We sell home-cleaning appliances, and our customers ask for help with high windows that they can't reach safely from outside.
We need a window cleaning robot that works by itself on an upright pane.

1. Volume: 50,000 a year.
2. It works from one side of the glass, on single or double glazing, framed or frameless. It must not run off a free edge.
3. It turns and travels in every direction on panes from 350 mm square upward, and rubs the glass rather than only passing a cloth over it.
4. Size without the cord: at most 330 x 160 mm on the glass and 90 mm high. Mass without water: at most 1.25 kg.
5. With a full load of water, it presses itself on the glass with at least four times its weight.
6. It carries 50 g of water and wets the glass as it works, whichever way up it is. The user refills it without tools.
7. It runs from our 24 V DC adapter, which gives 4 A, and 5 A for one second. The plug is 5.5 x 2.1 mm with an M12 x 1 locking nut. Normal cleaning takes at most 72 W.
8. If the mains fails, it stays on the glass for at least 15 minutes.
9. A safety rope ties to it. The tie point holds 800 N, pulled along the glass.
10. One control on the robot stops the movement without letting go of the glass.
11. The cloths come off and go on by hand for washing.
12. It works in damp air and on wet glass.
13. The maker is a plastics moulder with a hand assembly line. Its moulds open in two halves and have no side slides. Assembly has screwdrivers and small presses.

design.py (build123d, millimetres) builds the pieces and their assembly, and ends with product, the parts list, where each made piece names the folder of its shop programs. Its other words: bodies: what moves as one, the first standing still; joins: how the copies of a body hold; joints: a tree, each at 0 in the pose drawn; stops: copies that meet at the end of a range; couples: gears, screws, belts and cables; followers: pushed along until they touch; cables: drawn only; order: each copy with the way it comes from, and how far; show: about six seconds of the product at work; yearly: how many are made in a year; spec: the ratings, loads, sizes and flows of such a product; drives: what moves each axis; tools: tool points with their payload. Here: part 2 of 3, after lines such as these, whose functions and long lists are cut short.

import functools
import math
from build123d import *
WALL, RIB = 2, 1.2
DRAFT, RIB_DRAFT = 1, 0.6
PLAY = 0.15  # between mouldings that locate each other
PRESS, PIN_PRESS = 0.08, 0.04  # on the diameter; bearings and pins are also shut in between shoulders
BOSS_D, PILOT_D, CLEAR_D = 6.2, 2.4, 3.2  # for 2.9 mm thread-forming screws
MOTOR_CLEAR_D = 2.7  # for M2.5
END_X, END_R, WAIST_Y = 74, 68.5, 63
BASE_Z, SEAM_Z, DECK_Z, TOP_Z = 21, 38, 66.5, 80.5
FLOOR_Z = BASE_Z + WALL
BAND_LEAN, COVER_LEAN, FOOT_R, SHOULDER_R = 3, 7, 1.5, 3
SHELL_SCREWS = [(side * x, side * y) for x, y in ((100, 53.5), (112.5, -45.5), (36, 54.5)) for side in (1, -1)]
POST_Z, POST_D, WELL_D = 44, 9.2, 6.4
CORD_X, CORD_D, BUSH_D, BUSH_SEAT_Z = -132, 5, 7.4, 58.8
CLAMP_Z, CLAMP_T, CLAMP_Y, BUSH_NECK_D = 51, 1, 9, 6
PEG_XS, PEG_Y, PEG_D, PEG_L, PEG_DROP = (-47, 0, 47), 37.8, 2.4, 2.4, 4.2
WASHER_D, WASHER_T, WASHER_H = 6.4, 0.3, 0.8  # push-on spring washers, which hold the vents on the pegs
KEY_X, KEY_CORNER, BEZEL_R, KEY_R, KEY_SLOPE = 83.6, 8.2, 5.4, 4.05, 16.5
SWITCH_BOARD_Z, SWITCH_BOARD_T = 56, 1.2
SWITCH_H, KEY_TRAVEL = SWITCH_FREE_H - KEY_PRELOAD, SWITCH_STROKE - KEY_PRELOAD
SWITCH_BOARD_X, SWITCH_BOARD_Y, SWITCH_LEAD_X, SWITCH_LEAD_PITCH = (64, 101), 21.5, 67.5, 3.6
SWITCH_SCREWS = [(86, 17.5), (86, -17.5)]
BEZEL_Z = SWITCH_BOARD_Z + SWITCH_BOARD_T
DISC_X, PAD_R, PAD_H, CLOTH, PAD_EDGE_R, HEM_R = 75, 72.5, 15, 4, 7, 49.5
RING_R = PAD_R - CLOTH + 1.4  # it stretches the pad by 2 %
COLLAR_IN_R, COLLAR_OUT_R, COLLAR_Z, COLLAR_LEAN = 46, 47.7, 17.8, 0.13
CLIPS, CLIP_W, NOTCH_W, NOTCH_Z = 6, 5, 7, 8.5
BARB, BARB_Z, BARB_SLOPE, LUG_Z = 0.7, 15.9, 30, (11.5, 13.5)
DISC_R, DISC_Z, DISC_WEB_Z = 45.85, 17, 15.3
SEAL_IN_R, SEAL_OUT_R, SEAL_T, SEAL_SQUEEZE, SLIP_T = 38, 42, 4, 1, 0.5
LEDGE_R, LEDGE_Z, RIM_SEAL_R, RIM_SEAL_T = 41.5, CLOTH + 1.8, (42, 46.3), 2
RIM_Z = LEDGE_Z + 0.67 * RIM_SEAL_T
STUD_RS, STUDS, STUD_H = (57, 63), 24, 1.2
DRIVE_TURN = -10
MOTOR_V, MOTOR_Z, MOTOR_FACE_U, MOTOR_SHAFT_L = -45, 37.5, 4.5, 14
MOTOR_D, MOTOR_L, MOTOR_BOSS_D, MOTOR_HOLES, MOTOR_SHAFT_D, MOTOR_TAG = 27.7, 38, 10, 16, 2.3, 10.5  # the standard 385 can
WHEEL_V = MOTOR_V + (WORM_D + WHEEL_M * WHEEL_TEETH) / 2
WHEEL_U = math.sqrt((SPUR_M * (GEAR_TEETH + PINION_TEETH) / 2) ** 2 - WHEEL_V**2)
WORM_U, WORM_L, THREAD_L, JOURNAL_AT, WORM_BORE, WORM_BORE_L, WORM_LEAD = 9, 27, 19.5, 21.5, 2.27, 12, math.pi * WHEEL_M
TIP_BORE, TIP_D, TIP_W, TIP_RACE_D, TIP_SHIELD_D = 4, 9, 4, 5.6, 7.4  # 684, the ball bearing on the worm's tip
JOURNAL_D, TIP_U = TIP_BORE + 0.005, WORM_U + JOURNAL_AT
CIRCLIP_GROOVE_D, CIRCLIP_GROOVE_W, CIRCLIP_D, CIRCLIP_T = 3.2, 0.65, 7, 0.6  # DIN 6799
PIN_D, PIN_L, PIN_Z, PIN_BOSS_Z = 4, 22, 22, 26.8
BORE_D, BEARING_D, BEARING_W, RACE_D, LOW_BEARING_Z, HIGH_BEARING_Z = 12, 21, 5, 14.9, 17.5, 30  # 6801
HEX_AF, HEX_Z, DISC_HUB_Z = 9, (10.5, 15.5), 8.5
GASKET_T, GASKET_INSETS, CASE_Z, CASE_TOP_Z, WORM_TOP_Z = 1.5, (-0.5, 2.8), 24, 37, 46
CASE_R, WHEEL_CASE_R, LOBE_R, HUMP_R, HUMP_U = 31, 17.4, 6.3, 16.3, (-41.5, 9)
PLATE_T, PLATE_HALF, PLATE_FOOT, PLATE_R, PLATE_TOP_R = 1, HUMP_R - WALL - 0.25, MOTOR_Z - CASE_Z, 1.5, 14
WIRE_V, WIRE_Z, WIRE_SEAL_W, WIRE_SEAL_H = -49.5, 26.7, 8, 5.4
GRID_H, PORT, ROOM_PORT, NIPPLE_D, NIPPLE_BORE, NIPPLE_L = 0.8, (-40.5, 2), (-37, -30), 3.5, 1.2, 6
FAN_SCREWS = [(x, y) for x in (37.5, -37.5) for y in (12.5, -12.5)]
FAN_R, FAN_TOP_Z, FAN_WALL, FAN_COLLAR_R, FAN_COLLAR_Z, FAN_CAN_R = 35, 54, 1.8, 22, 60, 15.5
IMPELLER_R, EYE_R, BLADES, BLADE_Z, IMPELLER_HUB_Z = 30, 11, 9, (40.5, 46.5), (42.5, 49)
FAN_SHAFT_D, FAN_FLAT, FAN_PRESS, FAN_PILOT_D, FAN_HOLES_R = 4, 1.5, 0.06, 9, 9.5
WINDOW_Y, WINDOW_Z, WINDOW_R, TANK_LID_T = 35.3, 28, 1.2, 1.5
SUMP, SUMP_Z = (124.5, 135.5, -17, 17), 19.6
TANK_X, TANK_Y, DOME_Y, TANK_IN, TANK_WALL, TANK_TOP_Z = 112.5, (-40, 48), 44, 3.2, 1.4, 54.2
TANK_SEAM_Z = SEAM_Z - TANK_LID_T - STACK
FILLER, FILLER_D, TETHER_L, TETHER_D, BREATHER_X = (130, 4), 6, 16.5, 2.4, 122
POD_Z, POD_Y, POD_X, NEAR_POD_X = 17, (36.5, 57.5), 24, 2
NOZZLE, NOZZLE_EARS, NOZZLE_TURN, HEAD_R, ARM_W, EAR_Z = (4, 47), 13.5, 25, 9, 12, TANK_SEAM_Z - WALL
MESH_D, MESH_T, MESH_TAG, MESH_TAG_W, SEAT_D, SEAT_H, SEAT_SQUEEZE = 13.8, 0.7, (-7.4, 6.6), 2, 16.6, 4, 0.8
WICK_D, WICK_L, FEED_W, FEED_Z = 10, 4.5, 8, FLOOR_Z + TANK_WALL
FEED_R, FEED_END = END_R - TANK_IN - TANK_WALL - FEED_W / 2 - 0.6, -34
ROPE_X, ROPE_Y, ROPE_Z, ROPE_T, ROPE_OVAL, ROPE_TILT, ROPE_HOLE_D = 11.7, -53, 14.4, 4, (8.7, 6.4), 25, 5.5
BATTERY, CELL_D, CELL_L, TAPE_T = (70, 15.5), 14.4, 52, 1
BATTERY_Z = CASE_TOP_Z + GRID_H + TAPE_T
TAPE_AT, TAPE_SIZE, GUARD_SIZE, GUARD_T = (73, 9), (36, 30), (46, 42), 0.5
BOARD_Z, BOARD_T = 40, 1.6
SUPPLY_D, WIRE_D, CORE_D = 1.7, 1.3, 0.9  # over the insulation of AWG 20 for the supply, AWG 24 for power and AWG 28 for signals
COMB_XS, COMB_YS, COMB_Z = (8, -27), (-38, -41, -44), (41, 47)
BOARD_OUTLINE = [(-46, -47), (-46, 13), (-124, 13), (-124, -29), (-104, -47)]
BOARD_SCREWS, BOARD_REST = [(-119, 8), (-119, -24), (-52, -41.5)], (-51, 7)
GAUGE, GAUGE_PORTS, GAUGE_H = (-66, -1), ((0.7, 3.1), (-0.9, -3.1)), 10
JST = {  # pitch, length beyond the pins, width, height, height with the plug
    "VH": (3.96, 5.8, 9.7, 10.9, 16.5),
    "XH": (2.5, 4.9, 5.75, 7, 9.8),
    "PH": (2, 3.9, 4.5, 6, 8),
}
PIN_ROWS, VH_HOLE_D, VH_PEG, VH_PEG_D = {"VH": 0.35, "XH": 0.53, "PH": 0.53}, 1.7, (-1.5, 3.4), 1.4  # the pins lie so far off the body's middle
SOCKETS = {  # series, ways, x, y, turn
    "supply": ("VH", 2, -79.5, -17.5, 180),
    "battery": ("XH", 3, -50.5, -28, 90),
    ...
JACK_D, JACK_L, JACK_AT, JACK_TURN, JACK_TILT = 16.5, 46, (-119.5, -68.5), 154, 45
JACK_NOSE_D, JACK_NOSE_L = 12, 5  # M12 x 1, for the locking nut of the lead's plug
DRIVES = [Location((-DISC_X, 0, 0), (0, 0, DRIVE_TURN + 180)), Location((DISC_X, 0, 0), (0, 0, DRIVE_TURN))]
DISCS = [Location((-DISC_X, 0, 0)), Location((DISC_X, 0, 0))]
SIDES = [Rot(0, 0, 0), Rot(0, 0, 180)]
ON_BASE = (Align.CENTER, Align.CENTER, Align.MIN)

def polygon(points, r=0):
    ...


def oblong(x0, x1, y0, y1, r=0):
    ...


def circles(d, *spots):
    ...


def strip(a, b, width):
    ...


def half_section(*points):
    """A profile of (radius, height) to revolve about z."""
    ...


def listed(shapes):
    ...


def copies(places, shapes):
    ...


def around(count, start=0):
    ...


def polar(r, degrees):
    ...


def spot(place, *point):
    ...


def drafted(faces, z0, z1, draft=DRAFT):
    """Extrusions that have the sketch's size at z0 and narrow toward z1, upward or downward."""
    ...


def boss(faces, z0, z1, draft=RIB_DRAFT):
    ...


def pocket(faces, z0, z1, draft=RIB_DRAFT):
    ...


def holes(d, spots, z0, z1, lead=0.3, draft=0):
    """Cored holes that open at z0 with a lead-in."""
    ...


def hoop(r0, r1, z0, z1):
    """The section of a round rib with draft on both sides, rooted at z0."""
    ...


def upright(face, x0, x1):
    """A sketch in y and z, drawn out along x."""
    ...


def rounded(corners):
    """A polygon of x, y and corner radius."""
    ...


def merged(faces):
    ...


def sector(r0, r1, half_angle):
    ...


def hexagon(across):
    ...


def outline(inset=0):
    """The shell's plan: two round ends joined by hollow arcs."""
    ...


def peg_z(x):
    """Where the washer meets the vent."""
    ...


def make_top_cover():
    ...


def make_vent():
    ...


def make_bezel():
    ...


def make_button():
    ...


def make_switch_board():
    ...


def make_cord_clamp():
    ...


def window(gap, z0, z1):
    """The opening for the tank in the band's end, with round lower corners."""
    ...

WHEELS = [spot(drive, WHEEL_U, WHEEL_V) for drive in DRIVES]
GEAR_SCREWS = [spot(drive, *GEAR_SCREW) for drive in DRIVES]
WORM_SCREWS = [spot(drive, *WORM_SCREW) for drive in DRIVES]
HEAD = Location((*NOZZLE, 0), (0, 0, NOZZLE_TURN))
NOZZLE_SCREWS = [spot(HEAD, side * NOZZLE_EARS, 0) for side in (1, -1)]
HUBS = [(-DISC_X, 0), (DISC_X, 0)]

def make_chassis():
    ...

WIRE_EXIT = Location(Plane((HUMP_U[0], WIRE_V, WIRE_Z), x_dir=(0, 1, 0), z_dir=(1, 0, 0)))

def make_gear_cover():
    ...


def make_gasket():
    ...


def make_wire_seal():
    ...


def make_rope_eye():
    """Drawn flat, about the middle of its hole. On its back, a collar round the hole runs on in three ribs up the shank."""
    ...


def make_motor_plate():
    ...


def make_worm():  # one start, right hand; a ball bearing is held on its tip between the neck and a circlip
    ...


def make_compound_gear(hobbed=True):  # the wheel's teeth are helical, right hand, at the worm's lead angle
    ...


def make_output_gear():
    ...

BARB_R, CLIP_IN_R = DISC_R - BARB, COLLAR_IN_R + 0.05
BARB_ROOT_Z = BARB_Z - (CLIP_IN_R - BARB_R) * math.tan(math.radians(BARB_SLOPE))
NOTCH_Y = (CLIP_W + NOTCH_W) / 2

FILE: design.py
def make_drive_disc():  # its rim shows in the ring's notches
    inner, web, step, half = DISC_R - 2.8, DISC_WEB_Z - 1.8, SEAL_IN_R - 2.5, NOTCH_W / 2 - 0.25
    rebate, slope = BARB_R - 0.15, math.tan(math.radians(BARB_SLOPE))
    lug = polygon([(-0.6, NOTCH_Z), (0.6, NOTCH_Z), (half, LUG_Z[0]), (half - 0.05, LUG_Z[1]), (0.05 - half, LUG_Z[1]), (-half, LUG_Z[0])])
    with BuildPart() as disc:
        # pointed lugs ride on the ring's level collar until they find its notches
        add(copies(around(CLIPS), [upright(Pos(y, 0) * lug, inner, COLLAR_OUT_R) for y in (NOTCH_Y, -NOTCH_Y)]))
        revolve(half_section((inner + 1, NOTCH_Z), (COLLAR_OUT_R - 0.1, NOTCH_Z), (COLLAR_OUT_R, LUG_Z[0]), (COLLAR_OUT_R - 0.1, LUG_Z[1]), (inner + 1, LUG_Z[1])), mode=Mode.INTERSECT)
        # the rim has a sloping rebate for the ring's barbs
        revolve(half_section((0, DISC_WEB_Z), (step, DISC_WEB_Z), (step + 0.5, DISC_Z), (rebate - 0.05, DISC_Z), (rebate, BARB_Z + 0.15 * slope), (DISC_R - 0.05, BARB_Z - (BARB - 0.05) * slope),
                             (DISC_R, LUG_Z[0]), (DISC_R - 0.05, RIM_Z + 0.5), (DISC_R - 0.35, RIM_Z), (inner + 0.05, RIM_Z), (inner - 0.1, DISC_WEB_Z - 0.1), (step + 2.3, DISC_WEB_Z - 0.1),
                             (step + 1.8, web), (7.3, web), (7.2, DISC_HUB_Z), (0, DISC_HUB_Z)))
        boss(copies(around(6, 30), strip((6.5, 0), (inner + 0.6, 0), 1.5)), DISC_WEB_Z, DISC_HUB_Z + 0.5)
        pocket(copies(around(6), circles(17, (23, 0))), DISC_WEB_Z, web)
        pocket(hexagon(HEX_AF + 0.12), DISC_WEB_Z, HEX_Z[0])
        pocket(hexagon(HEX_AF + 0.9), DISC_WEB_Z, DISC_WEB_Z - 0.5, 45)
        holes(CLEAR_D, [(0, 0)], DISC_HUB_Z, HEX_Z[0], lead=0)
    return disc.part


def barb_window():
    """The room under one barb, down through the ledge, where a blade of the mould stands."""
    inner = BARB_R - 0.5
    with BuildPart() as room:
        revolve(half_section((inner - 0.13, CLOTH), (CLIP_IN_R + 0.12, CLOTH), (CLIP_IN_R, BARB_ROOT_Z), (BARB_R, BARB_Z), (inner, BARB_Z)))
        add(drafted(oblong(0, RING_R, -CLIP_W / 2 - 0.3, CLIP_W / 2 + 0.3), CLOTH, BARB_Z, RIB_DRAFT), mode=Mode.INTERSECT)
    return room.part


def make_pad_ring():
    rim, floor, half, top = RING_R, LEDGE_Z, NOTCH_Y + NOTCH_W / 2, COLLAR_Z + 1
    side = [(half - 0.05, NOTCH_Z, 0), (half + 0.05, COLLAR_Z, 2), (half + 3, COLLAR_Z, 0), (half + 3, top, 0)]
    gap = upright(rounded(side + [(-y, z, r) for y, z, r in side[::-1]]), LEDGE_R, HEM_R)
    with BuildPart() as clip:  # leads in at 30 degrees and holds at 60: the six go on with 60 N, and hold 200 N until the ring is peeled off at its rim
        revolve(half_section((CLIP_IN_R, NOTCH_Z - 1), (CLIP_IN_R, BARB_ROOT_Z), (BARB_R, BARB_Z), (BARB_R, BARB_Z + 0.2), (COLLAR_IN_R + COLLAR_LEAN, COLLAR_Z), (COLLAR_OUT_R, COLLAR_Z), (COLLAR_OUT_R + 0.1, NOTCH_Z - 1)))
        side = [(CLIP_W / 2, NOTCH_Z, 0), (CLIP_W / 2 - 0.1, COLLAR_Z, 0.7)]
        add(upright(rounded(side + [(-y, z, r) for y, z, r in side[::-1]]), LEDGE_R, HEM_R), mode=Mode.INTERSECT)
    with BuildPart() as ring:
        # the dished flange inside the pad, and the ledge that the disc seals on
        tray = half_section((LEDGE_R, floor), (LEDGE_R, CLOTH), (rim, CLOTH), (rim, PAD_H / 2), (rim - 1.7, PAD_H / 2), (rim - 1.8, floor),
                            (COLLAR_OUT_R + COLLAR_LEAN, floor), (COLLAR_OUT_R, COLLAR_Z), (COLLAR_IN_R + COLLAR_LEAN, COLLAR_Z), (COLLAR_IN_R, floor))
        tray = tray.fillet_2d(PAD_EDGE_R - CLOTH, [v for v in tray.vertices() if v.X > rim - 0.1 and v.Z < floor])
        revolve(tray.fillet_2d(1.2, [v for v in tray.vertices() if rim - 2 < v.X < rim - 1 and abs(v.Z - floor) < 0.01]))
        revolve(hoop(60, 61.4, floor - 0.5, PAD_H - CLOTH))
        boss(copies(around(12, 15), strip((HEM_R + CLOTH + 1.5, 0), (rim - 4.4, 0), RIB)), floor - 0.5, PAD_H - CLOTH - 0.5)
        # studs bite into the cloth's back and drive it
        boss(copies(around(STUDS), circles(1.6, *[(r, 0) for r in STUD_RS])), CLOTH, CLOTH - STUD_H, 10)
        # six clips, each between two notches with rounded mouths
        add(copies(around(CLIPS), gap), mode=Mode.SUBTRACT)
        add(copies(around(CLIPS), clip.part))
        add(copies(around(CLIPS), barb_window()), mode=Mode.SUBTRACT)
    return ring.part


def pad_form(hem):
    """The shape that the cloth is stretched over: the ring's underside, or its upper side for the hem."""
    rim, inner = PAD_R - CLOTH, HEM_R + CLOTH
    if not hem:
        form = half_section((0, CLOTH), (rim, CLOTH), (rim, 2 * PAD_H), (0, 2 * PAD_H))
        return form.fillet_2d(PAD_EDGE_R - CLOTH, [v for v in form.vertices() if v.X > 1 and v.Z < PAD_H])
    form = half_section((inner, -PAD_H), (rim, -PAD_H), (rim, PAD_H - CLOTH), (inner, PAD_H - CLOTH))
    form = form.fillet_2d(PAD_EDGE_R - CLOTH, [v for v in form.vertices() if v.X > inner + 1 and v.Z > 0])
    return form.fillet_2d(1, [v for v in form.vertices() if v.X < inner + 1 and v.Z > 0])


def make_pad():
    with BuildPart() as pad:  # cut and sewn pile cloth, drawn smooth and shaped over a form
        Cylinder(PAD_R, PAD_H / 2, align=ON_BASE)
        fillet(pad.faces().sort_by(Axis.Z)[0].edges(), PAD_EDGE_R)
        revolve(pad_form(hem=False), mode=Mode.SUBTRACT)
    return pad.part


def make_pad_hem():
    with BuildPart() as hem:  # sewn to the pad; its elastic inner edge turns down round the collar
        with BuildSketch(Plane.XY.offset(PAD_H / 2)):
            Circle(PAD_R)
            Circle(HEM_R, mode=Mode.SUBTRACT)
        extrude(amount=PAD_H / 2)
        inner, outer = hem.faces().sort_by(Axis.Z)[-1].edges().sort_by(SortBy.RADIUS)
        fillet(outer, PAD_EDGE_R)
        fillet(inner, CLOTH + 1)
        revolve(pad_form(hem=True), mode=Mode.SUBTRACT)
    return hem.part


def flat_ring(inner, outer, thickness):
    with BuildPart() as ring:
        with BuildSketch():
            Circle(outer)
            Circle(inner, mode=Mode.SUBTRACT)
        extrude(amount=thickness)
    return ring.part


def make_seal_foam():
    return flat_ring(SEAL_IN_R, SEAL_OUT_R, SEAL_T)  # soft microcellular polyurethane, 10 kPa at most at its 25 % squeeze; drawn at its free thickness


def make_rim_seal():
    return flat_ring(*RIM_SEAL_R, RIM_SEAL_T)  # the same foam, pressed into the collar and down on the ledge, where it also closes the windows; drawn at its free size


def make_slip_ring():
    return flat_ring(SEAL_IN_R, SEAL_OUT_R, SLIP_T)  # skived PTFE, etched on its glued side; pressed on with 10 N, it drags 0.06 N m


# ---------------------------------------------------------------- fan


def make_fan_housing():
    ceiling, r = FAN_TOP_Z - FAN_WALL, FAN_R - 0.2
    with BuildPart() as room:
        boss(circles(2 * (r - FAN_WALL)), CASE_TOP_Z, ceiling, DRAFT)
        fillet(room.faces().sort_by(Axis.Z)[-1].edges(), 5 - FAN_WALL)
        # vanes take the swirling air in, over the impeller to the slots round the motor
        pocket(copies(around(6, 30), strip((FAN_COLLAR_R, 0), (r + 1, -7), RIB)), ceiling, ceiling - 2.8)
    with BuildPart() as housing:
        boss(circles(2 * r), CASE_TOP_Z, FAN_TOP_Z, DRAFT)
        fillet(housing.faces().sort_by(Axis.Z)[-1].edges(), 5)
        boss(circles(7.6, *FAN_SCREWS) + [strip((0.7 * x, 0.7 * y), (x, y), 7.2) for x, y in FAN_SCREWS], CASE_TOP_Z, CASE_TOP_Z + WALL)
        revolve(hoop(FAN_COLLAR_R, FAN_COLLAR_R + 1.5, FAN_TOP_Z, FAN_COLLAR_Z))
        pocket(oblong(-FAN_COLLAR_R - 3, -FAN_COLLAR_R + 3, -5, 5), FAN_COLLAR_Z, FAN_TOP_Z, 3)
        add(room.part, mode=Mode.SUBTRACT)
        pocket(copies(around(6), sector(16.3, FAN_COLLAR_R - 0.8, 23)), FAN_TOP_Z, ceiling)
        holes(FAN_PILOT_D + 0.1, [(0, 0)], FAN_TOP_Z, ceiling)
        holes(MOTOR_CLEAR_D, [polar(FAN_HOLES_R, 120 * k) for k in range(3)], FAN_TOP_Z, ceiling, lead=0)
        holes(CLEAR_D, FAN_SCREWS, CASE_TOP_Z + WALL, CASE_TOP_Z, lead=0)
    return housing.part


def flatted(d, flat):
    y = math.sqrt(d * d / 4 - flat * flat)
    return Face(Wire([Edge.make_three_point_arc((flat, y), (-d / 2, 0), (flat, -y)), Edge.make_line((flat, -y), (flat, y))]))


def make_impeller():  # backward blades; it turns anticlockwise seen from above
    camber = Edge.make_three_point_arc(polar(EYE_R + 1.9, 0), polar(21, -29), polar(IMPELLER_R - 0.8, -48))
    with BuildSketch() as blade:
        SlotArc(camber, 1.3)
    with BuildPart() as impeller:
        boss(circles(2 * IMPELLER_R), BLADE_Z[1], BLADE_Z[1] + 1.6)
        boss(copies(around(BLADES), blade.sketch.face()), BLADE_Z[1], BLADE_Z[0])
        boss(circles(8.4), BLADE_Z[1], IMPELLER_HUB_Z[0], 3)
        boss(circles(8.4), BLADE_Z[1], IMPELLER_HUB_Z[1], 3)
        revolve(hoop(18.5, 20.5, BLADE_Z[1] + 1, IMPELLER_HUB_Z[1]))  # stock for balancing, which a cutter reaches through the housing's slots
        pocket(flatted(FAN_SHAFT_D - FAN_PRESS, FAN_FLAT + 0.03), *IMPELLER_HUB_Z, 0)
        holes(FAN_SHAFT_D, [(0, 0)], IMPELLER_HUB_Z[1], IMPELLER_HUB_Z[1] - 0.4)
    return impeller.part


def make_impeller_shroud():
    top, neck = BLADE_Z[0], CASE_TOP_Z - 1.5
    with BuildPart() as shroud:  # its inner lip centres the blades for welding
        revolve(half_section((EYE_R, neck), (EYE_R + 1.1, neck), (EYE_R + 1.2, top - 1.3), (IMPELLER_R, top - 1.3), (IMPELLER_R, top),
                             (EYE_R + 1.2, top), (EYE_R + 1.1, top + 0.8), (EYE_R + 0.1, top + 0.8)))
    return shroud.part


# ---------------------------------------------------------------- tank and spray


def tank_plan(inset=0, far=TANK_Y[1]):
    with BuildSketch() as plan:
        add(outline(TANK_IN + inset))
        add(oblong(TANK_X + inset, 2 * END_X, TANK_Y[0] + inset, far - inset), mode=Mode.INTERSECT)
        fillet(plan.vertices(), 4 - inset)
    return plan.sketch.face()


def arm_plan(inset=0, end=TANK_X + 4.1):
    """The tank's arm, which runs along the far side to a round head over the atomiser."""
    y0, y1 = TANK_Y[1] - ARM_W + inset, TANK_Y[1] - inset
    arm = rounded([(NOZZLE[0] - 3 + inset, y0, 5 - inset), (end, y0, 0), (end, y1, 0), (NOZZLE[0] - 3 + inset, y1, 0)])
    return merged([arm, *circles(2 * (HEAD_R - inset), NOZZLE)])


def tank_bay(inset, z0, z1):
    """The part of the tank that stands in the band's window, flush with the band."""
    with BuildPart() as bay:
        boss(outline(inset + 0.05), SEAM_Z, BASE_Z, BAND_LEAN)
        add(window(0.1 + inset, z0, z1), mode=Mode.INTERSECT)
    return bay.part


def tank_body(inset=0):
    x0, x1, y0, y1 = SUMP
    with BuildPart() as body:
        boss(merged([tank_plan(inset), arm_plan(inset)]), TANK_SEAM_Z, FLOOR_Z + inset)
        add(tank_bay(inset, WINDOW_Z + 0.1 + inset, TANK_SEAM_Z))
        boss(oblong(x0 + inset, x1 - inset, y0 + inset, y1 - inset, 3 - inset), FLOOR_Z + inset, SUMP_Z + inset, DRAFT)
    return body.part


def make_tank():  # only its window and its sump show
    rim = POD_Z + WALL + SEAT_H - SEAT_SQUEEZE
    with BuildSketch() as ears:
        SlotCenterToCenter(2 * NOZZLE_EARS, 7)
    with BuildPart() as tank:
        add(tank_body())
        # two screws draw the head's rim down on the atomiser's seat
        boss(HEAD * ears.sketch.face(), TANK_SEAM_Z, EAR_Z)
        boss(circles(SEAT_D - 1.6, NOZZLE), FLOOR_Z, rim, DRAFT)
        add(tank_body(TANK_WALL), mode=Mode.SUBTRACT)
        holes(CLEAR_D, NOZZLE_SCREWS, TANK_SEAM_Z, EAR_Z, lead=0)
        holes(WICK_D + 0.6, [NOZZLE], rim, FEED_Z)
        holes(FILLER_D, [FILLER], SUMP_Z, SUMP_Z + TANK_WALL)
        holes(TETHER_D, [(FILLER[0], FILLER[1] - TETHER_L)], SUMP_Z, SUMP_Z + TANK_WALL, lead=0)
    return tank.part


FEED_Y = TANK_Y[1] - ARM_W / 2
FEED_BEND = math.degrees(math.asin(FEED_Y / FEED_R))


def on_feed(angle):
    return spot(Pos(END_X, 0), *polar(FEED_R, angle))


def make_tank_lid():
    press = FEED_Z + FEED_W - 0.6
    with BuildPart() as room:
        boss(tank_plan(TANK_WALL, DOME_Y), TANK_SEAM_Z, TANK_TOP_Z - TANK_WALL, BAND_LEAN)
        fillet(room.faces().sort_by(Axis.Z)[-1].edges(), 0.8)
    with BuildPart() as flange:
        boss(outline(0.05), SEAM_Z, BASE_Z, BAND_LEAN)
        add(drafted(oblong(TANK_X + 10, END_X + END_R, 0.1 - WINDOW_Y, WINDOW_Y - 0.1), TANK_SEAM_Z, TANK_SEAM_Z + TANK_LID_T, 0), mode=Mode.INTERSECT)
    with BuildPart() as lid:
        boss(tank_plan(0, DOME_Y), TANK_SEAM_Z, TANK_TOP_Z, BAND_LEAN)
        fillet(lid.faces().sort_by(Axis.Z)[-1].edges(), 2.2)
        add(flange.part)
        boss(merged([tank_plan(), arm_plan()]), TANK_SEAM_Z, TANK_SEAM_Z + TANK_LID_T, 0)
        add(room.part, mode=Mode.SUBTRACT)
        # a tongue in the arm and ribs that run on past the seam locate it for welding
        boss(arm_plan(TANK_WALL + PLAY, TANK_X) - arm_plan(TANK_WALL + PLAY + RIB, TANK_X + 1), TANK_SEAM_Z, TANK_SEAM_Z - 1.2, 0)
        inner_x = TANK_X + TANK_WALL - 0.1
        boss([strip((inner_x, y), (inner_x + 3, y), 1.7) for y in (-24, 24)], TANK_TOP_Z - 1.2, TANK_SEAM_Z - 2)
        # studs hold the feed felt down, and press it on the wick
        boss(circles(2.4, NOZZLE, *[(x, FEED_Y) for x in range(25, 110, 27)]), TANK_SEAM_Z, press, DRAFT)
        boss(circles(2.8, *[on_feed(angle) for angle in (-27, 0, 27)]), TANK_TOP_Z - 1.2, press)
        holes(1, [(BREATHER_X, 0)], TANK_TOP_Z, TANK_TOP_Z - 2, lead=0)  # under the breather
    return lid.part


def feed_plan():
    with BuildSketch() as plan:
        SlotArc(Edge.make_three_point_arc(on_feed(FEED_END), on_feed(0), on_feed(FEED_BEND)), FEED_W)
        add(strip((NOZZLE[0], FEED_Y), on_feed(FEED_BEND), FEED_W))
        add(circles(2 * (HEAD_R - TANK_WALL - 0.4), NOZZLE))
    return plan.sketch.face()


def make_feed_felt():
    with BuildPart() as felt:  # polyester wicking felt: it dips in the water however the robot hangs, and lifts 24 ml an hour to the wick, where the spray takes 15
        extrude(feed_plan(), amount=FEED_W, dir=(0, 0, 1))
    return felt.part


def make_filler_plug():
    r, pin, top = FILLER_D / 2, TETHER_D / 2, TANK_WALL
    with BuildPart() as plug:  # its tab stands out over the sump's edge, and a barbed stud tethers it; drawn at its free size
        revolve(half_section((0, -1), (r + 1.6, -1), (r + 1.6, 0), (r + 0.2, 0), (r + 0.2, top), (r + 0.5, top + 0.3), (r - 0.3, top + 1.6), (r - 1.3, top + 1.6), (r - 1.4, 0.3), (0, 0.3)))
        boss([oblong(0, 11.5, -3.5, 3.5, 2.5), strip((0, 0), (0, -TETHER_L), 2.5), *circles(5, (0, -TETHER_L))], -1, 0, 0)
        stud = half_section((0, 0), (pin + 0.15, 0), (pin + 0.15, top), (pin + 0.6, top), (pin - 0.4, top + 1.6), (0, top + 1.6))
        add(Pos(0, -TETHER_L) * Solid.revolve(stud, 360, Axis.Z))
    return plug.part


def make_atomiser_seat():
    low, high, groove = (SEAT_H - MESH_T) / 2, (SEAT_H + MESH_T) / 2, MESH_D / 2
    with BuildPart() as seat:  # drawn at its free height
        revolve(half_section((5, 0), (SEAT_D / 2, 0), (SEAT_D / 2, SEAT_H), (5, SEAT_H), (5, high), (groove, high), (groove, low), (5, low)))
        pocket(strip((0, 0), MESH_TAG, MESH_TAG_W + 0.4), 0, high, 0)  # the atomiser's lead leaves by a notch on the dry side; the wet lip stays whole
    return seat.part


# ---------------------------------------------------------------- electrics


def make_battery_tape():
    with BuildPart() as tape:  # double-sided foam tape
        with BuildSketch():
            RectangleRounded(*TAPE_SIZE, 2)
        extrude(amount=TAPE_T)
    return tape.part


def make_battery_guard():
    with BuildPart() as guard:  # keeps the switch board's screw off the cells
        with BuildSketch():
            RectangleRounded(*GUARD_SIZE, 2)
        extrude(amount=GUARD_T)
    return guard.part


def socket_pin(name, k, off=(0, 0)):
    series, ways, x, y, turn = SOCKETS[name]
    return spot(Location((x, y, 0), (0, 0, turn)), (k - (ways - 1) / 2) * JST[series][0] + off[0], PIN_ROWS[series] + off[1])


def make_main_board():
    with BuildPart() as board:
        extrude(polygon(BOARD_OUTLINE), amount=BOARD_T)
        with Locations(*BOARD_SCREWS):
            Hole(CLEAR_D / 2)
        with Locations(socket_pin("supply", 0), socket_pin("supply", 1)):
            Hole(VH_HOLE_D / 2)
        with Locations(socket_pin("supply", 0, VH_PEG)):
            Hole(VH_PEG_D / 2)
    return board.part


# ---------------------------------------------------------------- bought parts, drawn to their sizes


def make_screw(d, length, head_d, head_h, pointed=True):
    tip = [(0.1 * d, -length), (d / 2, 0.8 * d - length)] if pointed else [(0.38 * d, -length), (d / 2, 0.12 * d - length)]
    with BuildPart() as screw:
        revolve(half_section((0, -length), *tip, (d / 2, 0), (head_d / 2, 0), (head_d / 2, 0.55 * head_h), (0.32 * head_d, head_h), (0, head_h)))
        pocket(copies(around(2), strip((-0.5 * d, 0), (0.5 * d, 0), 0.22 * d)), head_h, 0.45 * head_h, 0)
    return screw.part


def make_lock_nut():
    with BuildPart() as nut:
        extrude(hexagon(5.5), amount=2.4)
        revolve(half_section((0, 2.4), (2.6, 2.4), (2.6, 3.6), (2.2, 4), (0, 4)))
        Hole(1.5)
    return nut.part


def make_gear_pin():
    with BuildPart() as pin:
        Cylinder(PIN_D / 2, PIN_L, align=ON_BASE)
        chamfer(pin.edges().filter_by(GeomType.CIRCLE), 0.4)
    return pin.part


def ball_row(gap=0):
    return Pos(0, 0, BEARING_W / 2) * Solid.make_torus(RACE_D / 2 + 0.7, 1.2 + gap)


def make_bearing_inner():
    with BuildPart() as ring:
        add(flat_ring(BORE_D / 2, RACE_D / 2, BEARING_W))
        add(ball_row(0.05), mode=Mode.SUBTRACT)
    return ring.part


def make_bearing_outer():
    with BuildPart() as ring:  # with the balls as one ring
        add(flat_ring(RACE_D / 2 + 0.05, BEARING_D / 2, BEARING_W))
        chamfer(ring.edges().filter_by(GeomType.CIRCLE).group_by(SortBy.RADIUS)[-1], 0.3)
        add(ball_row())
    return ring.part


def make_tip_bearing_inner():
    with BuildPart() as ring:
        add(flat_ring(TIP_BORE / 2, TIP_RACE_D / 2, TIP_W))
        add(Pos(0, 0, TIP_W / 2) * Solid.make_torus(TIP_RACE_D / 2 + 0.45, 0.8), mode=Mode.SUBTRACT)
    return ring.part


def make_tip_bearing_outer():
    r, shield, race = TIP_D / 2, TIP_SHIELD_D / 2, TIP_RACE_D / 2 + 0.05
    with BuildPart() as ring:  # with its shields, and the balls as one ring
        revolve(half_section((race, 0.3), (shield, 0.3), (shield, 0), (r - 0.15, 0), (r, 0.15), (r, TIP_W - 0.15), (r - 0.15, TIP_W), (shield, TIP_W), (shield, TIP_W - 0.3), (race, TIP_W - 0.3)))
        add(Pos(0, 0, TIP_W / 2) * Solid.make_torus(TIP_RACE_D / 2 + 0.45, 0.75))
    return ring.part


def make_circlip():
    with BuildPart() as clip:
        with BuildSketch():
            Circle(CIRCLIP_D / 2)
            Circle(CIRCLIP_GROOVE_D / 2, mode=Mode.SUBTRACT)
            add(polygon([(-1.35, 0), (1.35, 0), (1.35, -1), (1.9, -4), (-1.9, -4), (-1.35, -1)]), mode=Mode.SUBTRACT)
        extrude(amount=CIRCLIP_T)
    return clip.part

def make_vent_washer():
    bore, foot, rim = (PEG_D - PRESS) / 2, 2.1, WASHER_D / 2
    with BuildPart() as washer:  # with the teeth that bite into the peg as one cone
        revolve(half_section((foot, 0), (rim, 0), (rim, -WASHER_T), (foot, -WASHER_T), (bore, -WASHER_H), (bore, WASHER_T - WASHER_H)))
    return washer.part


def make_drive_motor():
    r, hub, bore = MOTOR_D / 2, MOTOR_BOSS_D / 2, MOTOR_SHAFT_D / 2 + 0.03
    with BuildPart() as motor:
        revolve(half_section((0, -MOTOR_L - 3), (hub, -MOTOR_L - 3), (hub, -MOTOR_L), (r, -MOTOR_L), (r, -1), (r - 1, 0), (hub, 0), (hub, 2.5),
                             (bore, 2.5), (bore, -6), (9.7, -6), (9.7, 2 - MOTOR_L), (bore, 2 - MOTOR_L), (bore, -MOTOR_L - 2), (0, -MOTOR_L - 2)))
        boss([oblong(x - 0.25, x + 0.25, -1.4, 1.4) for x in (MOTOR_TAG, -MOTOR_TAG)], -MOTOR_L, -MOTOR_L - 3.5, 0)
        holes(2.5, [(MOTOR_HOLES / 2, 0), (-MOTOR_HOLES / 2, 0)], 0, -5, lead=0)
    return motor.part


def make_drive_shaft():
    with BuildPart() as shaft:
        boss(circles(MOTOR_SHAFT_D), -MOTOR_L - 1.95, MOTOR_SHAFT_L, 0)
        boss(circles(18.6), -27, -9, 0)  # armature
        boss(circles(6), -34, -27, 0)  # commutator
    return shaft.part


def make_fan_stator():
    bore, r = FAN_SHAFT_D / 2 + 0.03, FAN_CAN_R
    with BuildPart() as stator:  # its can stands still and covers the rotor; through the middle hole an anvil backs the shaft while the impeller is pressed on
        revolve(half_section((bore, -2), (FAN_PILOT_D / 2, -2), (FAN_PILOT_D / 2, 0), (r, 0), (r, 20.5), (r - 2, 22.5), (3, 22.5), (3, 21.7), (r - 2.3, 21.7), (r - 0.8, 20.2), (r - 0.8, 5),
                             (5, 5), (5, 7), (11, 7), (11, 17.5), (bore, 17.5)))
        holes(2.5, [polar(FAN_HOLES_R, 120 * k) for k in range(3)], 0, 4.5, lead=0)
        holes(3, [polar(9, 60 * k) for k in range(6)], 22.5, 21.7, lead=0)
    return stator.part


def make_fan_rotor():
    nut_z, shoulder = IMPELLER_HUB_Z[0] - FAN_TOP_Z, IMPELLER_HUB_Z[1] - FAN_TOP_Z
    with BuildPart() as rotor:
        revolve(half_section((0, shoulder), (FAN_SHAFT_D / 2, shoulder), (FAN_SHAFT_D / 2, 17.55), (4, 17.55), (4, 18.5), (11.4, 18.5), (11.4, 6), (14, 6), (14, 19), (12.5, 20.5), (0, 20.5)))
        holes(4, [polar(8, 60 * k) for k in range(6)], 20.5, 18.5, lead=0)
        boss(circles(7), shoulder, shoulder + 2.5, 0)  # the collar that the nut clamps the impeller against
        boss(flatted(FAN_SHAFT_D, FAN_FLAT), shoulder, nut_z + 0.3, 0)
        boss(circles(3), nut_z + 0.3, nut_z - 5, 0)
    return rotor.part


def make_battery():
    with BuildPart() as pack:
        with BuildSketch(Plane.YZ):
            with Locations((0, CELL_D / 2)):
                SlotOverall(4 * CELL_D, CELL_D)
        extrude(amount=CELL_L / 2, both=True)
        fillet(pack.faces().filter_by(Axis.X).edges(), 1.5)
    return pack.part


def make_atomiser():
    with BuildPart() as mesh:
        Cylinder(MESH_D / 2, MESH_T, align=ON_BASE)
        boss(strip((0, 0), MESH_TAG, MESH_TAG_W), 0, 0.2, 0)
    return mesh.part


def make_wick():
    with BuildPart() as wick:  # at its free length; the feed felt presses it on the mesh
        Cylinder(WICK_D / 2, WICK_L, align=ON_BASE)
    return wick.part


def make_breather():
    with BuildPart() as membrane:  # lets air into the tank, and no water out on an upright pane
        Cylinder(4, 0.3, align=ON_BASE)
    return membrane.part


def make_switch():
    with BuildPart() as switch:
        Box(6, 6, 3.3, align=ON_BASE)
        holes(3.1, [(0, 0)], 3.3, 2.2 - KEY_TRAVEL, lead=0)
    return switch.part


def make_switch_plunger():
    with BuildPart() as plunger:
        boss(circles(3), 2.2, SWITCH_H, 0)
    return plunger.part


def make_socket(series, ways):
    pitch, ends, width, height, _ = JST[series]
    half = ((ways - 1) * pitch + ends) / 2
    with BuildPart() as socket:
        Box(2 * half, width, height, align=ON_BASE)
        pocket(oblong(0.7 - half, half - 0.7, 0.7 - width / 2, width / 2 - 0.7), height, 2, 0)
        pocket(oblong(-0.8, 0.8, 0, width), height, 3, 0)
    return socket.part


def make_plug(series, ways):
    pitch, ends, width, height, mated = JST[series]
    half = ((ways - 1) * pitch + ends) / 2
    with BuildPart() as plug:
        boss(oblong(0.7 - half, half - 0.7, 0.68 - width / 2, width / 2 - 0.68), 2, mated, 0)
        boss(oblong(-0.7, 0.7, 0, width / 2), 3.2, mated, 0)
        boss(oblong(-half, half, 0.7 - width / 2, width / 2 - 0.7), mated - 0.9, mated, 0)
    return plug.part


def make_cord_bush():
    r, neck, seat, clamp = BUSH_D / 2, BUSH_NECK_D / 2, BUSH_SEAT_Z, CLAMP_Z - CLAMP_T - 0.1
    with BuildPart() as bush:
        revolve(half_section((1.9, clamp - 1.5), (r - 0.4, clamp - 1.5), (r, clamp - 1), (r, clamp), (neck, clamp), (neck, CLAMP_Z), (r, CLAMP_Z), (r, seat), (4.5, seat), (4.5, seat + 1.6),
                             (4.1, seat + 2.6), (3.2, seat + 3.2), (CORD_D / 2 + 0.05, seat + 3.2), (CORD_D / 2 + 0.05, CLAMP_Z + 3), (1.9, CLAMP_Z + 3)))
    return bush.part


def make_power_jack():
    """The moulded socket, from its threaded nose to its ribbed tail; the bore takes a 5.5 x 2.1 barrel plug with a locking nut."""
    r, nose, tail = JACK_D / 2, JACK_NOSE_D / 2, JACK_L - 14
    with BuildPart() as jack:
        revolve(half_section((0, 9.5), (2.85, 9.5), (2.85, 0), (nose - 0.5, 0), (nose, 0.5), (nose, JACK_NOSE_L), (r - 0.8, JACK_NOSE_L), (r, JACK_NOSE_L + 0.8), (r, tail - 8), (5.3, tail), (4, JACK_L),
                             (CORD_D / 2 + 0.05, JACK_L), (CORD_D / 2 + 0.05, JACK_L - 3), (0, JACK_L - 3)))
        for k in range(4):
            z, root = tail + 1.2 + 3 * k, 4.3 - 0.3 * k
            revolve(half_section((root, z), (r, z), (r, z + 1.1), (root, z + 1.1)), mode=Mode.SUBTRACT)
        boss(circles(2), 9.5, 1.5, 0)
    return jack.part


# ---------------------------------------------------------------- places

MOTORS = [drive * Location(Plane((MOTOR_FACE_U, MOTOR_V, MOTOR_Z), x_dir=(0, 1, 0), z_dir=(1, 0, 0))) for drive in DRIVES]
TIPS = [motor * Pos(0, 0, TIP_U - MOTOR_FACE_U) for motor in MOTORS]
JACK_WAY = Vector(*polar(math.cos(math.radians(JACK_TILT)), JACK_TURN), math.sin(math.radians(JACK_TILT)))
JACK_LIFT = (JACK_NOSE_D / 2 - 0.5) * math.cos(math.radians(JACK_TILT)) + 0.14
JACK = Location(Plane((*JACK_AT, JACK_LIFT), z_dir=JACK_WAY))
PEGS = [Pos(x, y, peg_z(x)) for y in (PEG_Y, -PEG_Y) for x in PEG_XS]
HEAD_DOWN = Rot(180, 0, 0)
BOARD_TOP_Z = BOARD_Z + BOARD_T


def at(spots, z, turn=Rot(0, 0, 0)):
    return [Pos(x, y, z) * turn for x, y in spots]


def sockets(series, ways):
    return [Location((x, y, BOARD_TOP_Z), (0, 0, turn)) for kind, count, x, y, turn in SOCKETS.values() if (kind, count) == (series, ways)]


if __name__ == "__main__":
    screw, long_screw, small_screw = make_screw(2.9, 9.5, 5.5, 2.4), make_screw(2.9, 13, 5.5, 2.4), make_screw(2.2, 6.5, 4.2, 1.8)
    motor_screw, stator_screw = (make_screw(2.5, length, 5, 2.1, pointed=False) for length in (4, 5))
    bearings = at(HUBS, LOW_BEARING_Z) + at(HUBS, HIGH_BEARING_Z)
    assembly = Compound(children=[
        make_chassis(),  # Chassis-1
        make_top_cover(),  # Top cover-1
        *copies(SIDES, make_vent()),  # Vent
        *copies(PEGS, make_vent_washer()),  # Vent washer
        Pos(KEY_X, 0) * make_bezel(),  # Button bezel-1
        Pos(KEY_X, 0) * make_button(),  # Button-1
        Pos(KEY_X, 0, SWITCH_BOARD_Z) * make_switch_board(),  # Switch board-1
        Pos(KEY_X, 0, BEZEL_Z) * make_switch(),  # Switch-1
        Pos(KEY_X, 0, BEZEL_Z) * make_switch_plunger(),  # Switch plunger-1
        Pos(CORD_X, 0) * make_cord_bush(),  # Cord bush-1
        Pos(CORD_X, 0, CLAMP_Z - CLAMP_T) * make_cord_clamp(),  # Cord clamp-1
        JACK * make_power_jack(),  # Power jack-1
        Location((ROPE_X, ROPE_Y, ROPE_Z), (90, 0, 0)) * make_rope_eye(),  # Rope eye-1
        Pos(0, 0, FLOOR_Z) * make_gasket(),  # Gasket-1
        make_gear_cover(),  # Gear cover-1
        *copies([drive * WIRE_EXIT for drive in DRIVES], make_wire_seal()),  # Wire seal
        *copies(MOTORS, make_drive_motor()),  # Drive motor
        *copies(MOTORS, make_drive_shaft()),  # Drive shaft
        *copies(MOTORS, make_motor_plate()),  # Motor plate
        *copies([motor * Pos(0, 0, WORM_U - MOTOR_FACE_U) for motor in MOTORS], make_worm()),  # Worm
        *copies(TIPS, make_tip_bearing_outer()),  # Worm bearing outer
        *copies(TIPS, make_tip_bearing_inner()),  # Worm bearing inner
        *copies([tip * Pos(0, 0, TIP_W + 0.02) for tip in TIPS], make_circlip()),  # Worm circlip
        *copies(at(WHEELS, PIN_Z), make_gear_pin()),  # Gear pin
        *copies([drive * Pos(WHEEL_U, WHEEL_V) for drive in DRIVES], make_compound_gear()),  # Compound gear
        *copies(DISCS, make_output_gear()),  # Output gear
        *copies(bearings, make_bearing_outer()),  # Bearing outer
        *copies(bearings, make_bearing_inner()),  # Bearing inner
        *copies(at(HUBS, DISC_Z + SLIP_T), make_seal_foam()),  # Seal foam
        *copies(at(HUBS, DISC_Z), make_slip_ring()),  # Slip ring
        *copies(DISCS, make_drive_disc()),  # Drive disc
        *copies(at(HUBS, LEDGE_Z), make_rim_seal()),  # Rim seal
        *copies(DISCS, make_pad_ring()),  # Pad ring
        *copies(DISCS, make_pad()),  # Pad
        *copies(DISCS, make_pad_hem()),  # Pad hem
        make_fan_housing(),  # Fan housing-1
        Pos(0, 0, FAN_TOP_Z) * make_fan_stator(),  # Fan stator-1
        Pos(0, 0, FAN_TOP_Z) * make_fan_rotor(),  # Fan rotor-1
        make_impeller(),  # Impeller-1
        make_impeller_shroud(),  # Impeller shroud-1
        Pos(0, 0, IMPELLER_HUB_Z[0]) * HEAD_DOWN * make_lock_nut(),  # Impeller nut-1
        make_tank(),  # Tank-1
        make_tank_lid(),  # Tank lid-1
        Pos(BREATHER_X, 0, TANK_TOP_Z) * make_breather(),  # Breather-1
        Pos(0, 0, FEED_Z) * make_feed_felt(),  # Feed felt-1
        Pos(*FILLER, SUMP_Z) * make_filler_plug(),  # Filler plug-1
        Pos(*NOZZLE, POD_Z + WALL) * make_atomiser_seat(),  # Atomiser seat-1
        Pos(*NOZZLE, POD_Z + WALL + (SEAT_H - MESH_T) / 2) * make_atomiser(),  # Atomiser-1
        Pos(*NOZZLE, POD_Z + WALL + (SEAT_H + MESH_T) / 2) * make_wick(),  # Wick-1
        Pos(*TAPE_AT, CASE_TOP_Z + GRID_H) * make_battery_tape(),  # Battery tape-1
        Pos(*BATTERY, BATTERY_Z) * make_battery(),  # Battery-1
        Pos(*BATTERY, BATTERY_Z + CELL_D) * make_battery_guard(),  # Battery guard-1
        Pos(0, 0, BOARD_Z) * make_main_board(),  # Main board-1
        *copies(sockets("VH", 2), make_socket("VH", 2)),  # Socket VH2
        *copies(sockets("XH", 2), make_socket("XH", 2)),  # Socket XH2
        *copies(sockets("XH", 3), make_socket("XH", 3)),  # Socket XH3
        *copies(sockets("XH", 4), make_socket("XH", 4)),  # Socket XH4
        *copies(sockets("PH", 2), make_socket("PH", 2)),  # Socket PH2
        *copies(sockets("PH", 3), make_socket("PH", 3)),  # Socket PH3
        *copies(sockets("VH", 2), make_plug("VH", 2)),  # Plug VH2
        *copies(sockets("XH", 2), make_plug("XH", 2)),  # Plug XH2
        *copies(sockets("XH", 3), make_plug("XH", 3)),  # Plug XH3
        *copies(sockets("XH", 4), make_plug("XH", 4)),  # Plug XH4
        *copies(sockets("PH", 2), make_plug("PH", 2)),  # Plug PH2
        *copies(sockets("PH", 3), make_plug("PH", 3)),  # Plug PH3
        *copies([motor * Pos(side * MOTOR_HOLES / 2, 0, PLATE_T) for motor in MOTORS for side in (1, -1)], motor_screw),  # Motor screw
        *copies(at([polar(FAN_HOLES_R, 120 * k) for k in range(3)], FAN_TOP_Z - FAN_WALL, HEAD_DOWN), stator_screw),  # Fan motor screw
        *copies(at(GEAR_SCREWS, CASE_TOP_Z) + at(WORM_SCREWS, WORM_TOP_Z), screw),  # Gear cover screw
        *copies(at(FAN_SCREWS, CASE_TOP_Z + WALL), long_screw),  # Fan screw
        *copies(at(NOZZLE_SCREWS, TANK_SEAM_Z), screw),  # Nozzle screw
        *copies(at(BOARD_SCREWS, BOARD_TOP_Z), screw),  # Board screw
        *copies(at(SWITCH_SCREWS, SWITCH_BOARD_Z, HEAD_DOWN), small_screw),  # Switch screw
        *copies(at([(CORD_X, CLAMP_Y), (CORD_X, -CLAMP_Y)], CLAMP_Z - CLAMP_T, HEAD_DOWN), small_screw),  # Clamp screw
        *copies(at(SHELL_SCREWS, POST_Z - WALL, HEAD_DOWN), screw),  # Shell screw
        *copies(at(HUBS, DISC_HUB_Z, HEAD_DOWN), screw),  # Disc screw
    ])


# ---------------------------------------------------------------- cables and hoses

UP, DOWN, LEFT = (0, 0, 1), (0, 0, -1), (-1, 0, 0)


def headings(points):
    """At each point, the way from the one before it to the one after it."""
    places = [Vector(*tuple(point)[:3]) for point in points]
    legs = [(b - a).normalized() for a, b in zip(places, places[1:])]
    return [(a + b).normalized() for a, b in zip(legs[:1] + legs, legs + legs[-1:])]


def cable(d, finish, *points):
    """A cable on the body through the points; a point of six numbers brings its own heading."""
    short = lambda v: [round(value, 2) for value in v]
    return {"d": d, "finish": finish, "through": [["body", short(tuple(p)[:3]), short(tuple(p)[3:] or way)] for p, way in zip(points, headings(points))]}


def abreast(points, side, distance):
    """The way of one wire of a lead, which starts so far to that side of the lead's middle and stays beside it."""
    side, beside = Vector(side), []
    for point, way in zip(points, headings(points)):
        side = (side - way * side.dot(way)).normalized()
        beside.append(Vector(point) + side * distance)
    return beside


def plugged(name, k, bend, bearing):
    """Wire k comes level from that bearing, and bends down into its plug."""
    series, ways, x, y, turn = SOCKETS[name]
    pitch, *_, mated = JST[series]
    contact = Vector(x, y, BOARD_TOP_Z + mated) + Vector(polar((k - (ways - 1) / 2) * pitch, turn))
    return [(*contact + Vector(*polar(bend, bearing), bend), *polar(-1, bearing), 0), (*contact, *DOWN)]


def motor_wire(n, k):
    """From a tag of the motor, down its end and out through the wire seal."""
    tag, out, u = MOTOR_V + (MOTOR_TAG, -MOTOR_TAG)[k], WIRE_V + (1.3, -1.3)[k], MOTOR_FACE_U - MOTOR_L - 1.5
    inside = [(u, tag - 4.5, 29.8), (u + 0.3, out + 5, WIRE_Z + 0.3)] if k == 0 else [(u + 0.4, tag + 1.2, 30.5)]
    away = (*polar(1, DRIVE_TURN + 180 * n), 0)
    return [(*spot(DRIVES[n], u, tag, MOTOR_Z - 1.4), *DOWN), *(spot(DRIVES[n], *p) for p in inside),
            *((*spot(DRIVES[n], HUMP_U[0] + along, out, WIRE_Z), *away) for along in (WALL + 0.2, -0.6))]


def combed(slot, k, d):
    """Wire k of a lead lies in that slot of both combs, over the wires before it."""
    return [(x, COMB_YS[slot], COMB_Z[0] + (k + 0.6) * (d + 0.05), *LEFT) for x in COMB_XS]


RED, BLACK, WHITE, YELLOW = (f"{colour} plastic" for colour in ("red", "black", "white", "yellow"))
PIGTAIL = [(CORD_X, 0, CLAMP_Z + 3, *UP), (CORD_X, 0, BUSH_SEAT_Z + 1.5, *UP), (-141, -7.5, 76.5), (-150, -23.5, 74.5), (-152.5, -41, 57)]
# Two service loops let the cover lie beside the chassis while its leads are plugged in: 200 mm from the cord's bush, and 150 mm from the button to the first comb.
SUPPLY_LOOP = [(CORD_X, 0, 46), (-131, 5, 35), (-128, 18, 29), (-121, 30, 32), (-118, 32, 43), (-120, 22, 49), (-122.5, 5, 49), (-121, -5, 50), (-114.5, -9, 51), (-108, -5, 52), (-106, 3, 52), (-105, 13, 52), (-98, 19, 53), (-87, 18, 55), (-80, 7, 59)]
BUTTON_LOOP = [(61, 0, 63.5), (52, -7, 61), (52, -20, 57), (73, -33, 56.5), (73, -48, 55), (50, -50, 56), (30, -46, 56), (19, -44.5, 48)]
CABLES = [cable(CORD_D, "black rubber", *PIGTAIL, *((*spot(JACK, 0, 0, z), *-JACK_WAY) for z in (JACK_L, JACK_L - 3)))]
for k, colour in enumerate((RED, BLACK)):
    side = 2 * k - 1
    CABLES += [
        cable(SUPPLY_D, colour, *((CORD_X + 0.9 * side, 0, z, *DOWN) for z in (CLAMP_Z + 3, CLAMP_Z - 1)), *abreast(SUPPLY_LOOP, (1, 0, 0), 0.9 * side), *plugged("supply", k, 6, 90)),
        cable(WIRE_D, colour, *motor_wire(0, k), *abreast([(-18.5, 40, 32), (-17, 37, 43), (-23, 28, 55), (-40, 19, 57)], (0, 1, 0), 1.1 * side), *plugged("motor A", 1 - k, 5, 60)),
        cable(WIRE_D, colour, *motor_wire(1, k), (17.5 + side, -41 - side, 33.5 + k), *combed(1, k, WIRE_D), (-42, -41 + side, 49), *plugged("motor B", 1 - k, 5, 25)),
    ]
for k, colour in enumerate((RED, YELLOW, BLACK)):
    start, *route = abreast([(BATTERY[0] - CELL_L / 2, -5, 47), (37, -9, 48), (30, -21, 55), (22, -33, 50)], (0, 1, 0), 1.5 * (k - 1))
    CABLES.append(cable(WIRE_D, colour, (*start, *LEFT), *route, *combed(0, k, WIRE_D), (-37, -36.5 + 1.2 * k, 48 + k), *plugged("battery", k, 5, -10)))
for k, colour in enumerate((RED, BLACK, YELLOW, WHITE)):
    y = 1.5 * (k - 1.5)
    CABLES.append(cable(WIRE_D, colour, (-FAN_CAN_R, y, 56.5, *LEFT), (-24, y - 0.5, 56.5), (-35, 1.3 * y - 8, 56.8), *plugged("fan", k, 5, 10)))
for k, colour in enumerate((RED, WHITE, BLACK)):
    side = k - 1
    CABLES.append(cable(CORE_D, colour, (SWITCH_LEAD_X, SWITCH_LEAD_PITCH * side, BEZEL_Z, *UP), *abreast(BUTTON_LOOP, (0, 1, 0), 1.1 * side), *combed(2, k, CORE_D),
                        *abreast([(-42, -46, 48), (-57, -49, 54)], UP, 1.1 * side), *plugged("switch", k, 5, -35)))
for k, colour in enumerate((RED, BLACK)):
    side = 2 * k - 1
    tag = (NOZZLE[0] + MESH_TAG[0] + 0.1 + 0.35 * side, NOZZLE[1] + MESH_TAG[1] - 0.1 + 0.4 * side, 20.9, *UP)
    CABLES.append(cable(CORE_D, colour, tag, *abreast([(-6, 53, 40), (-14, 42, 55), (-32, 22, 60.5), (-57, 16, 60)], (0, 1, 0), 0.55 * side), *plugged("atomiser", k, 6, 35)))
duct_end, room_end = ((GAUGE[0] + x, GAUGE[1] + y, BOARD_TOP_Z + GAUGE_H, *DOWN) for x, y in GAUGE_PORTS)
CABLES += [  # 2.5 x 4 silicone hoses from the duct and from the room's air to the two sides of the pressure gauge
    cable(4, "clear", (*PORT, CASE_TOP_Z + NIPPLE_L, *UP), (PORT[0] + 1.5, PORT[1], duct_end[2], *UP), (-52, PORT[1], 64.8, *LEFT), duct_end),
    cable(4, "clear", (*ROOM_PORT, FLOOR_Z + NIPPLE_L, *UP), (-38, -26, 44), (-42, -21, 58), (-55, -12, 65.5), room_end),
]

# ---------------------------------------------------------------- the product


def made(name, material, finish, **words):
    return {name: {"folder": name.lower().replace(" ", "_"), "material": material, "finish": finish, **words}}


def bought(name, what, material=None, finish=None, grams=None, **words):
    known = {"material": material, "finish": finish, "grams": grams}
    return {name: {"bought": what, **{key: value for key, value in known.items() if value}, **words}}


def named(piece, *numbers):
    return [f"{piece}-{n}" for n in numbers]


def put(names, way=None, travel=30, **words):
    return {"put": listed(names), **({"from": list(way), "travel": travel} if way else {}), **words}


def tapped(spots, z0, z1):
    return [{"male": False, "d": 2.5, "pitch": 0.45, "from": [x, y, z0], "to": [x, y, z1]} for x, y in spots]


GREY, DARK, BLUE = "#5c6366 plastic", "#17191b plastic", "#1d4b73 clear plastic"
DRIVE_MOTOR = "brushed DC motor RS-385 24 V 16.5 W 7200 rpm, knurled shaft"
FAN_MOTOR = "enclosed brushless fan motor 2820 12-24 V 35 W 23000 rpm, with ball bearings, shaft collar and built-in driver, limited to 1.75 A"
SWITCH = "long-travel tactile switch 6 x 6 x 5, 1.3 mm stroke, 4 N, with its own return spring"
KINDS = {f"{series}{ways}": len(sockets(series, ways)) for series, ways, *_ in SOCKETS.values()}
CONNECTORS = [f"{kind}-{n + 1}" for kind, count in KINDS.items() for n in range(count)]
ALONG, ACROSS = ([tuple(Vector(*polar(1, DRIVE_TURN + turn + quarter))) for turn in (180, 0)] for quarter in (0, 90))
ENDS = (("A", 1), ("B", 2))
DISC_RPM, FAN_RPM = 70, 23000

product = {
    "name": "Cleano 3M28 window-cleaning robot",
    "yearly": 50000,
    "pieces": {
        **made("Top cover", "ABS", "#eceef0 plastic"),
        **made("Vent", "ABS", GREY),
        **made("Button bezel", "ABS", GREY),
        **made("Button", "ABS", GREY),
        **made("Chassis", "PC-ABS V0", GREY),
        **made("Rope eye", "PA6-GF30", "#7d8284 plastic"),
        **made("Gear cover", "PC-ABS V0", DARK),
        **made("Gasket", "foam", "black foam"),
        **made("Wire seal", "silicone", "grey rubber"),
        **made("Motor plate", "galvanised steel DX51D", "zinc steel"),
        **made("Worm", "brass C360", "brass"),
        **made("Compound gear", "acetal (POM)", "white plastic"),
        **made("Output gear", "PA6", "#e8e2cf plastic"),
        **made("Seal foam", "foam", "black foam"),
        **made("Slip ring", "PTFE", "white plastic"),
        **made("Drive disc", "ABS", DARK),
        **made("Rim seal", "foam", "black foam"),
        **made("Pad ring", "PP", DARK),
        **made("Pad", "fabric", "#a5a3a1 fabric"),
        **made("Pad hem", "fabric", "#a5a3a1 fabric"),
        **made("Fan housing", "ABS", DARK),
        **made("Impeller", "PA6-GF30", DARK),
        **made("Impeller shroud", "PA6-GF30", DARK),
        **made("Tank", "PC", BLUE),
        **made("Tank lid", "PC", BLUE),
        **made("Filler plug", "silicone", "black rubber"),
        **made("Atomiser seat", "silicone", "white rubber"),
        **made("Feed felt", "felt", "black felt"),
        **made("Cord clamp", "galvanised steel DX51D", "zinc steel"),
        **made("Battery tape", "foam", "black foam"),
        **made("Battery guard", "PET", "clear"),
        # both boards come varnished, with their contacts and the gauge's ports kept free
        **made("Main board", "FR4", "green plastic"),
        **made("Switch board", "FR4", "green plastic"),
        **bought("Drive motor", DRIVE_MOTOR, "steel", "zinc steel", 50, threads=tapped([(MOTOR_HOLES / 2, 0), (-MOTOR_HOLES / 2, 0)], 0, -5)),
        **bought("Drive shaft", DRIVE_MOTOR, "steel", "steel", 25),
        **bought("Fan stator", FAN_MOTOR, "aluminium", "aluminium", 55, threads=tapped([polar(FAN_HOLES_R, 120 * k) for k in range(3)], 0, 4.5)),
        **bought("Fan rotor", FAN_MOTOR, "steel", "steel", 32,
                 threads=[{"male": True, "d": 3, "pitch": 0.5, "from": [0, 0, IMPELLER_HUB_Z[0] - FAN_TOP_Z + 0.3], "to": [0, 0, IMPELLER_HUB_Z[0] - FAN_TOP_Z - 5]}]),
        # the 6801 are bought with two rubber seals, and the 684 with two shields
        **bought("Bearing outer", "BEARING 6801"),
        **bought("Bearing inner", "BEARING 6801"),
        **bought("Worm bearing outer", "BEARING 684"),
        **bought("Worm bearing inner", "BEARING 684"),
        **bought("Worm circlip", f"DIN6799 {CIRCLIP_GROOVE_D}"),
        **bought("Gear pin", f"ISO2338 {PIN_D}x{PIN_L}"),
        **bought("Impeller nut", "ISO10511 M3"),
        **bought("Battery", "lithium-ion pack 4S 14500, 14.8 V 650 mAh, with balancing protection board, fuse and thermistor", "plastic", "#1560d8 plastic", 85),
        **bought("Atomiser", "piezo mesh atomiser 13.8 mm, 108 kHz, 3 nF, 2 W", "stainless steel", "steel", 0.5),
        **bought("Wick", f"cotton wick {WICK_D} x {WICK_L}", "felt", "white felt", 0.1),
        **bought("Breather", "self-adhesive ePTFE vent membrane, 8 mm", "plastic", "white plastic", 0.02),
        **bought("Vent washer", f"push-on spring washer {WASHER_D} mm across, for a {PEG_D} mm plastic peg", "stainless steel", "steel", 0.07),
        **bought("Switch", SWITCH, "plastic", "black plastic", 0.2),
        **bought("Switch plunger", SWITCH, "plastic", "black plastic", 0.05),
        **bought("Cord bush", "moulded strain relief of the DC pigtail, for 5 mm cord", "PVC", "black plastic", 0.6),
        **bought("Power jack", "moulded in-line DC socket 5.5 x 2.1 of the pigtail, with locking thread, 24 V 5 A", "PVC", "black plastic", 12),
        **{f"{part} {kind}": bought(part, f"JST {kind[:2]} {kind[2]}-way {what}", "PA6", "white plastic", 0.3)[part]
           for kind in KINDS for part, what in (("Socket", "board header"), ("Plug", "keyed crimp plug"))},
        # both kinds of motor screw are bought with a locking patch on the thread
        **bought("Motor screw", "ISO7045 M2.5x4"),
        **bought("Fan motor screw", "ISO7045 M2.5x5"),
        **{f"{use} screw": {"bought": "TAPPING 2.9x9.5"} for use in ("Gear cover", "Nozzle", "Board", "Shell", "Disc")},
        **{f"{use} screw": {"bought": "TAPPING 2.2x6.5"} for use in ("Switch", "Clamp")},
        **bought("Fan screw", "TAPPING 2.9x13"),
    },
    "bodies": {
        "body": ["Chassis-1"],
        **{f"disc {end}": [f"{piece}-{n}" for piece in ("Output gear", "Drive disc", "Disc screw", "Rim seal", "Pad ring", "Pad", "Pad hem")] + named("Bearing inner", n, n + 2) for end, n in ENDS},
        **{f"gear {end}": [f"Compound gear-{n}"] for end, n in ENDS},
        **{f"motor {end}": [f"{piece}-{n}" for piece in ("Drive shaft", "Worm", "Worm bearing inner", "Worm circlip")] for end, n in ENDS},
        "fan": ["Fan rotor-1", "Impeller-1", "Impeller shroud-1", "Impeller nut-1"],
        "button": ["Button-1"],
        "plunger": ["Switch plunger-1"],
    },
    "joins": [
        *([f"{a}-{n}", f"{b}-{n}", how] for _, n in ENDS
          for a, b, how in (("Worm", "Drive shaft", "press"), ("Worm bearing inner", "Worm", "press"), ("Worm circlip", "Worm", "snap"), ("Rim seal", "Pad ring", "press"),
                            ("Pad ring", "Drive disc", "snap"), ("Pad hem", "Pad", "sew"), ("Slip ring", "Seal foam", "glue"))),
        *([f"{piece}-{n}", "Chassis-1", how] for _, n in ENDS for piece, how in (("Bearing outer", "press"), ("Gear pin", "press"), ("Seal foam", "glue"))),
        *([f"Bearing inner-{n + k}", f"Output gear-{n}", "press"] for _, n in ENDS for k in (0, 2)),
        *([washer, "Top cover-1", "press"] for washer in named("Vent washer", 1, 2, 3, 4, 5, 6)),
        ["Gasket-1", "Chassis-1", "glue"],
        ["Impeller-1", "Fan rotor-1", "press"],
        # both welds are ultrasonic; the ridges that melt in them aren't drawn
        ["Impeller shroud-1", "Impeller-1", "weld"],
        ["Tank lid-1", "Tank-1", "weld"],
        ["Breather-1", "Tank lid-1", "glue"],
        ["Filler plug-1", "Tank-1", "press"],
        ["Battery tape-1", "Gear cover-1", "glue"],
        ["Battery-1", "Battery tape-1", "glue"],
        ["Battery guard-1", "Battery-1", "glue"],
        ["Switch-1", "Switch board-1", "solder"],
        *([f"Socket {name}", "Main board-1", "solder"] for name in CONNECTORS),
        *([f"Plug {name}", f"Socket {name}", "press"] for name in CONNECTORS),  # a friction latch, pulled by hand
    ],
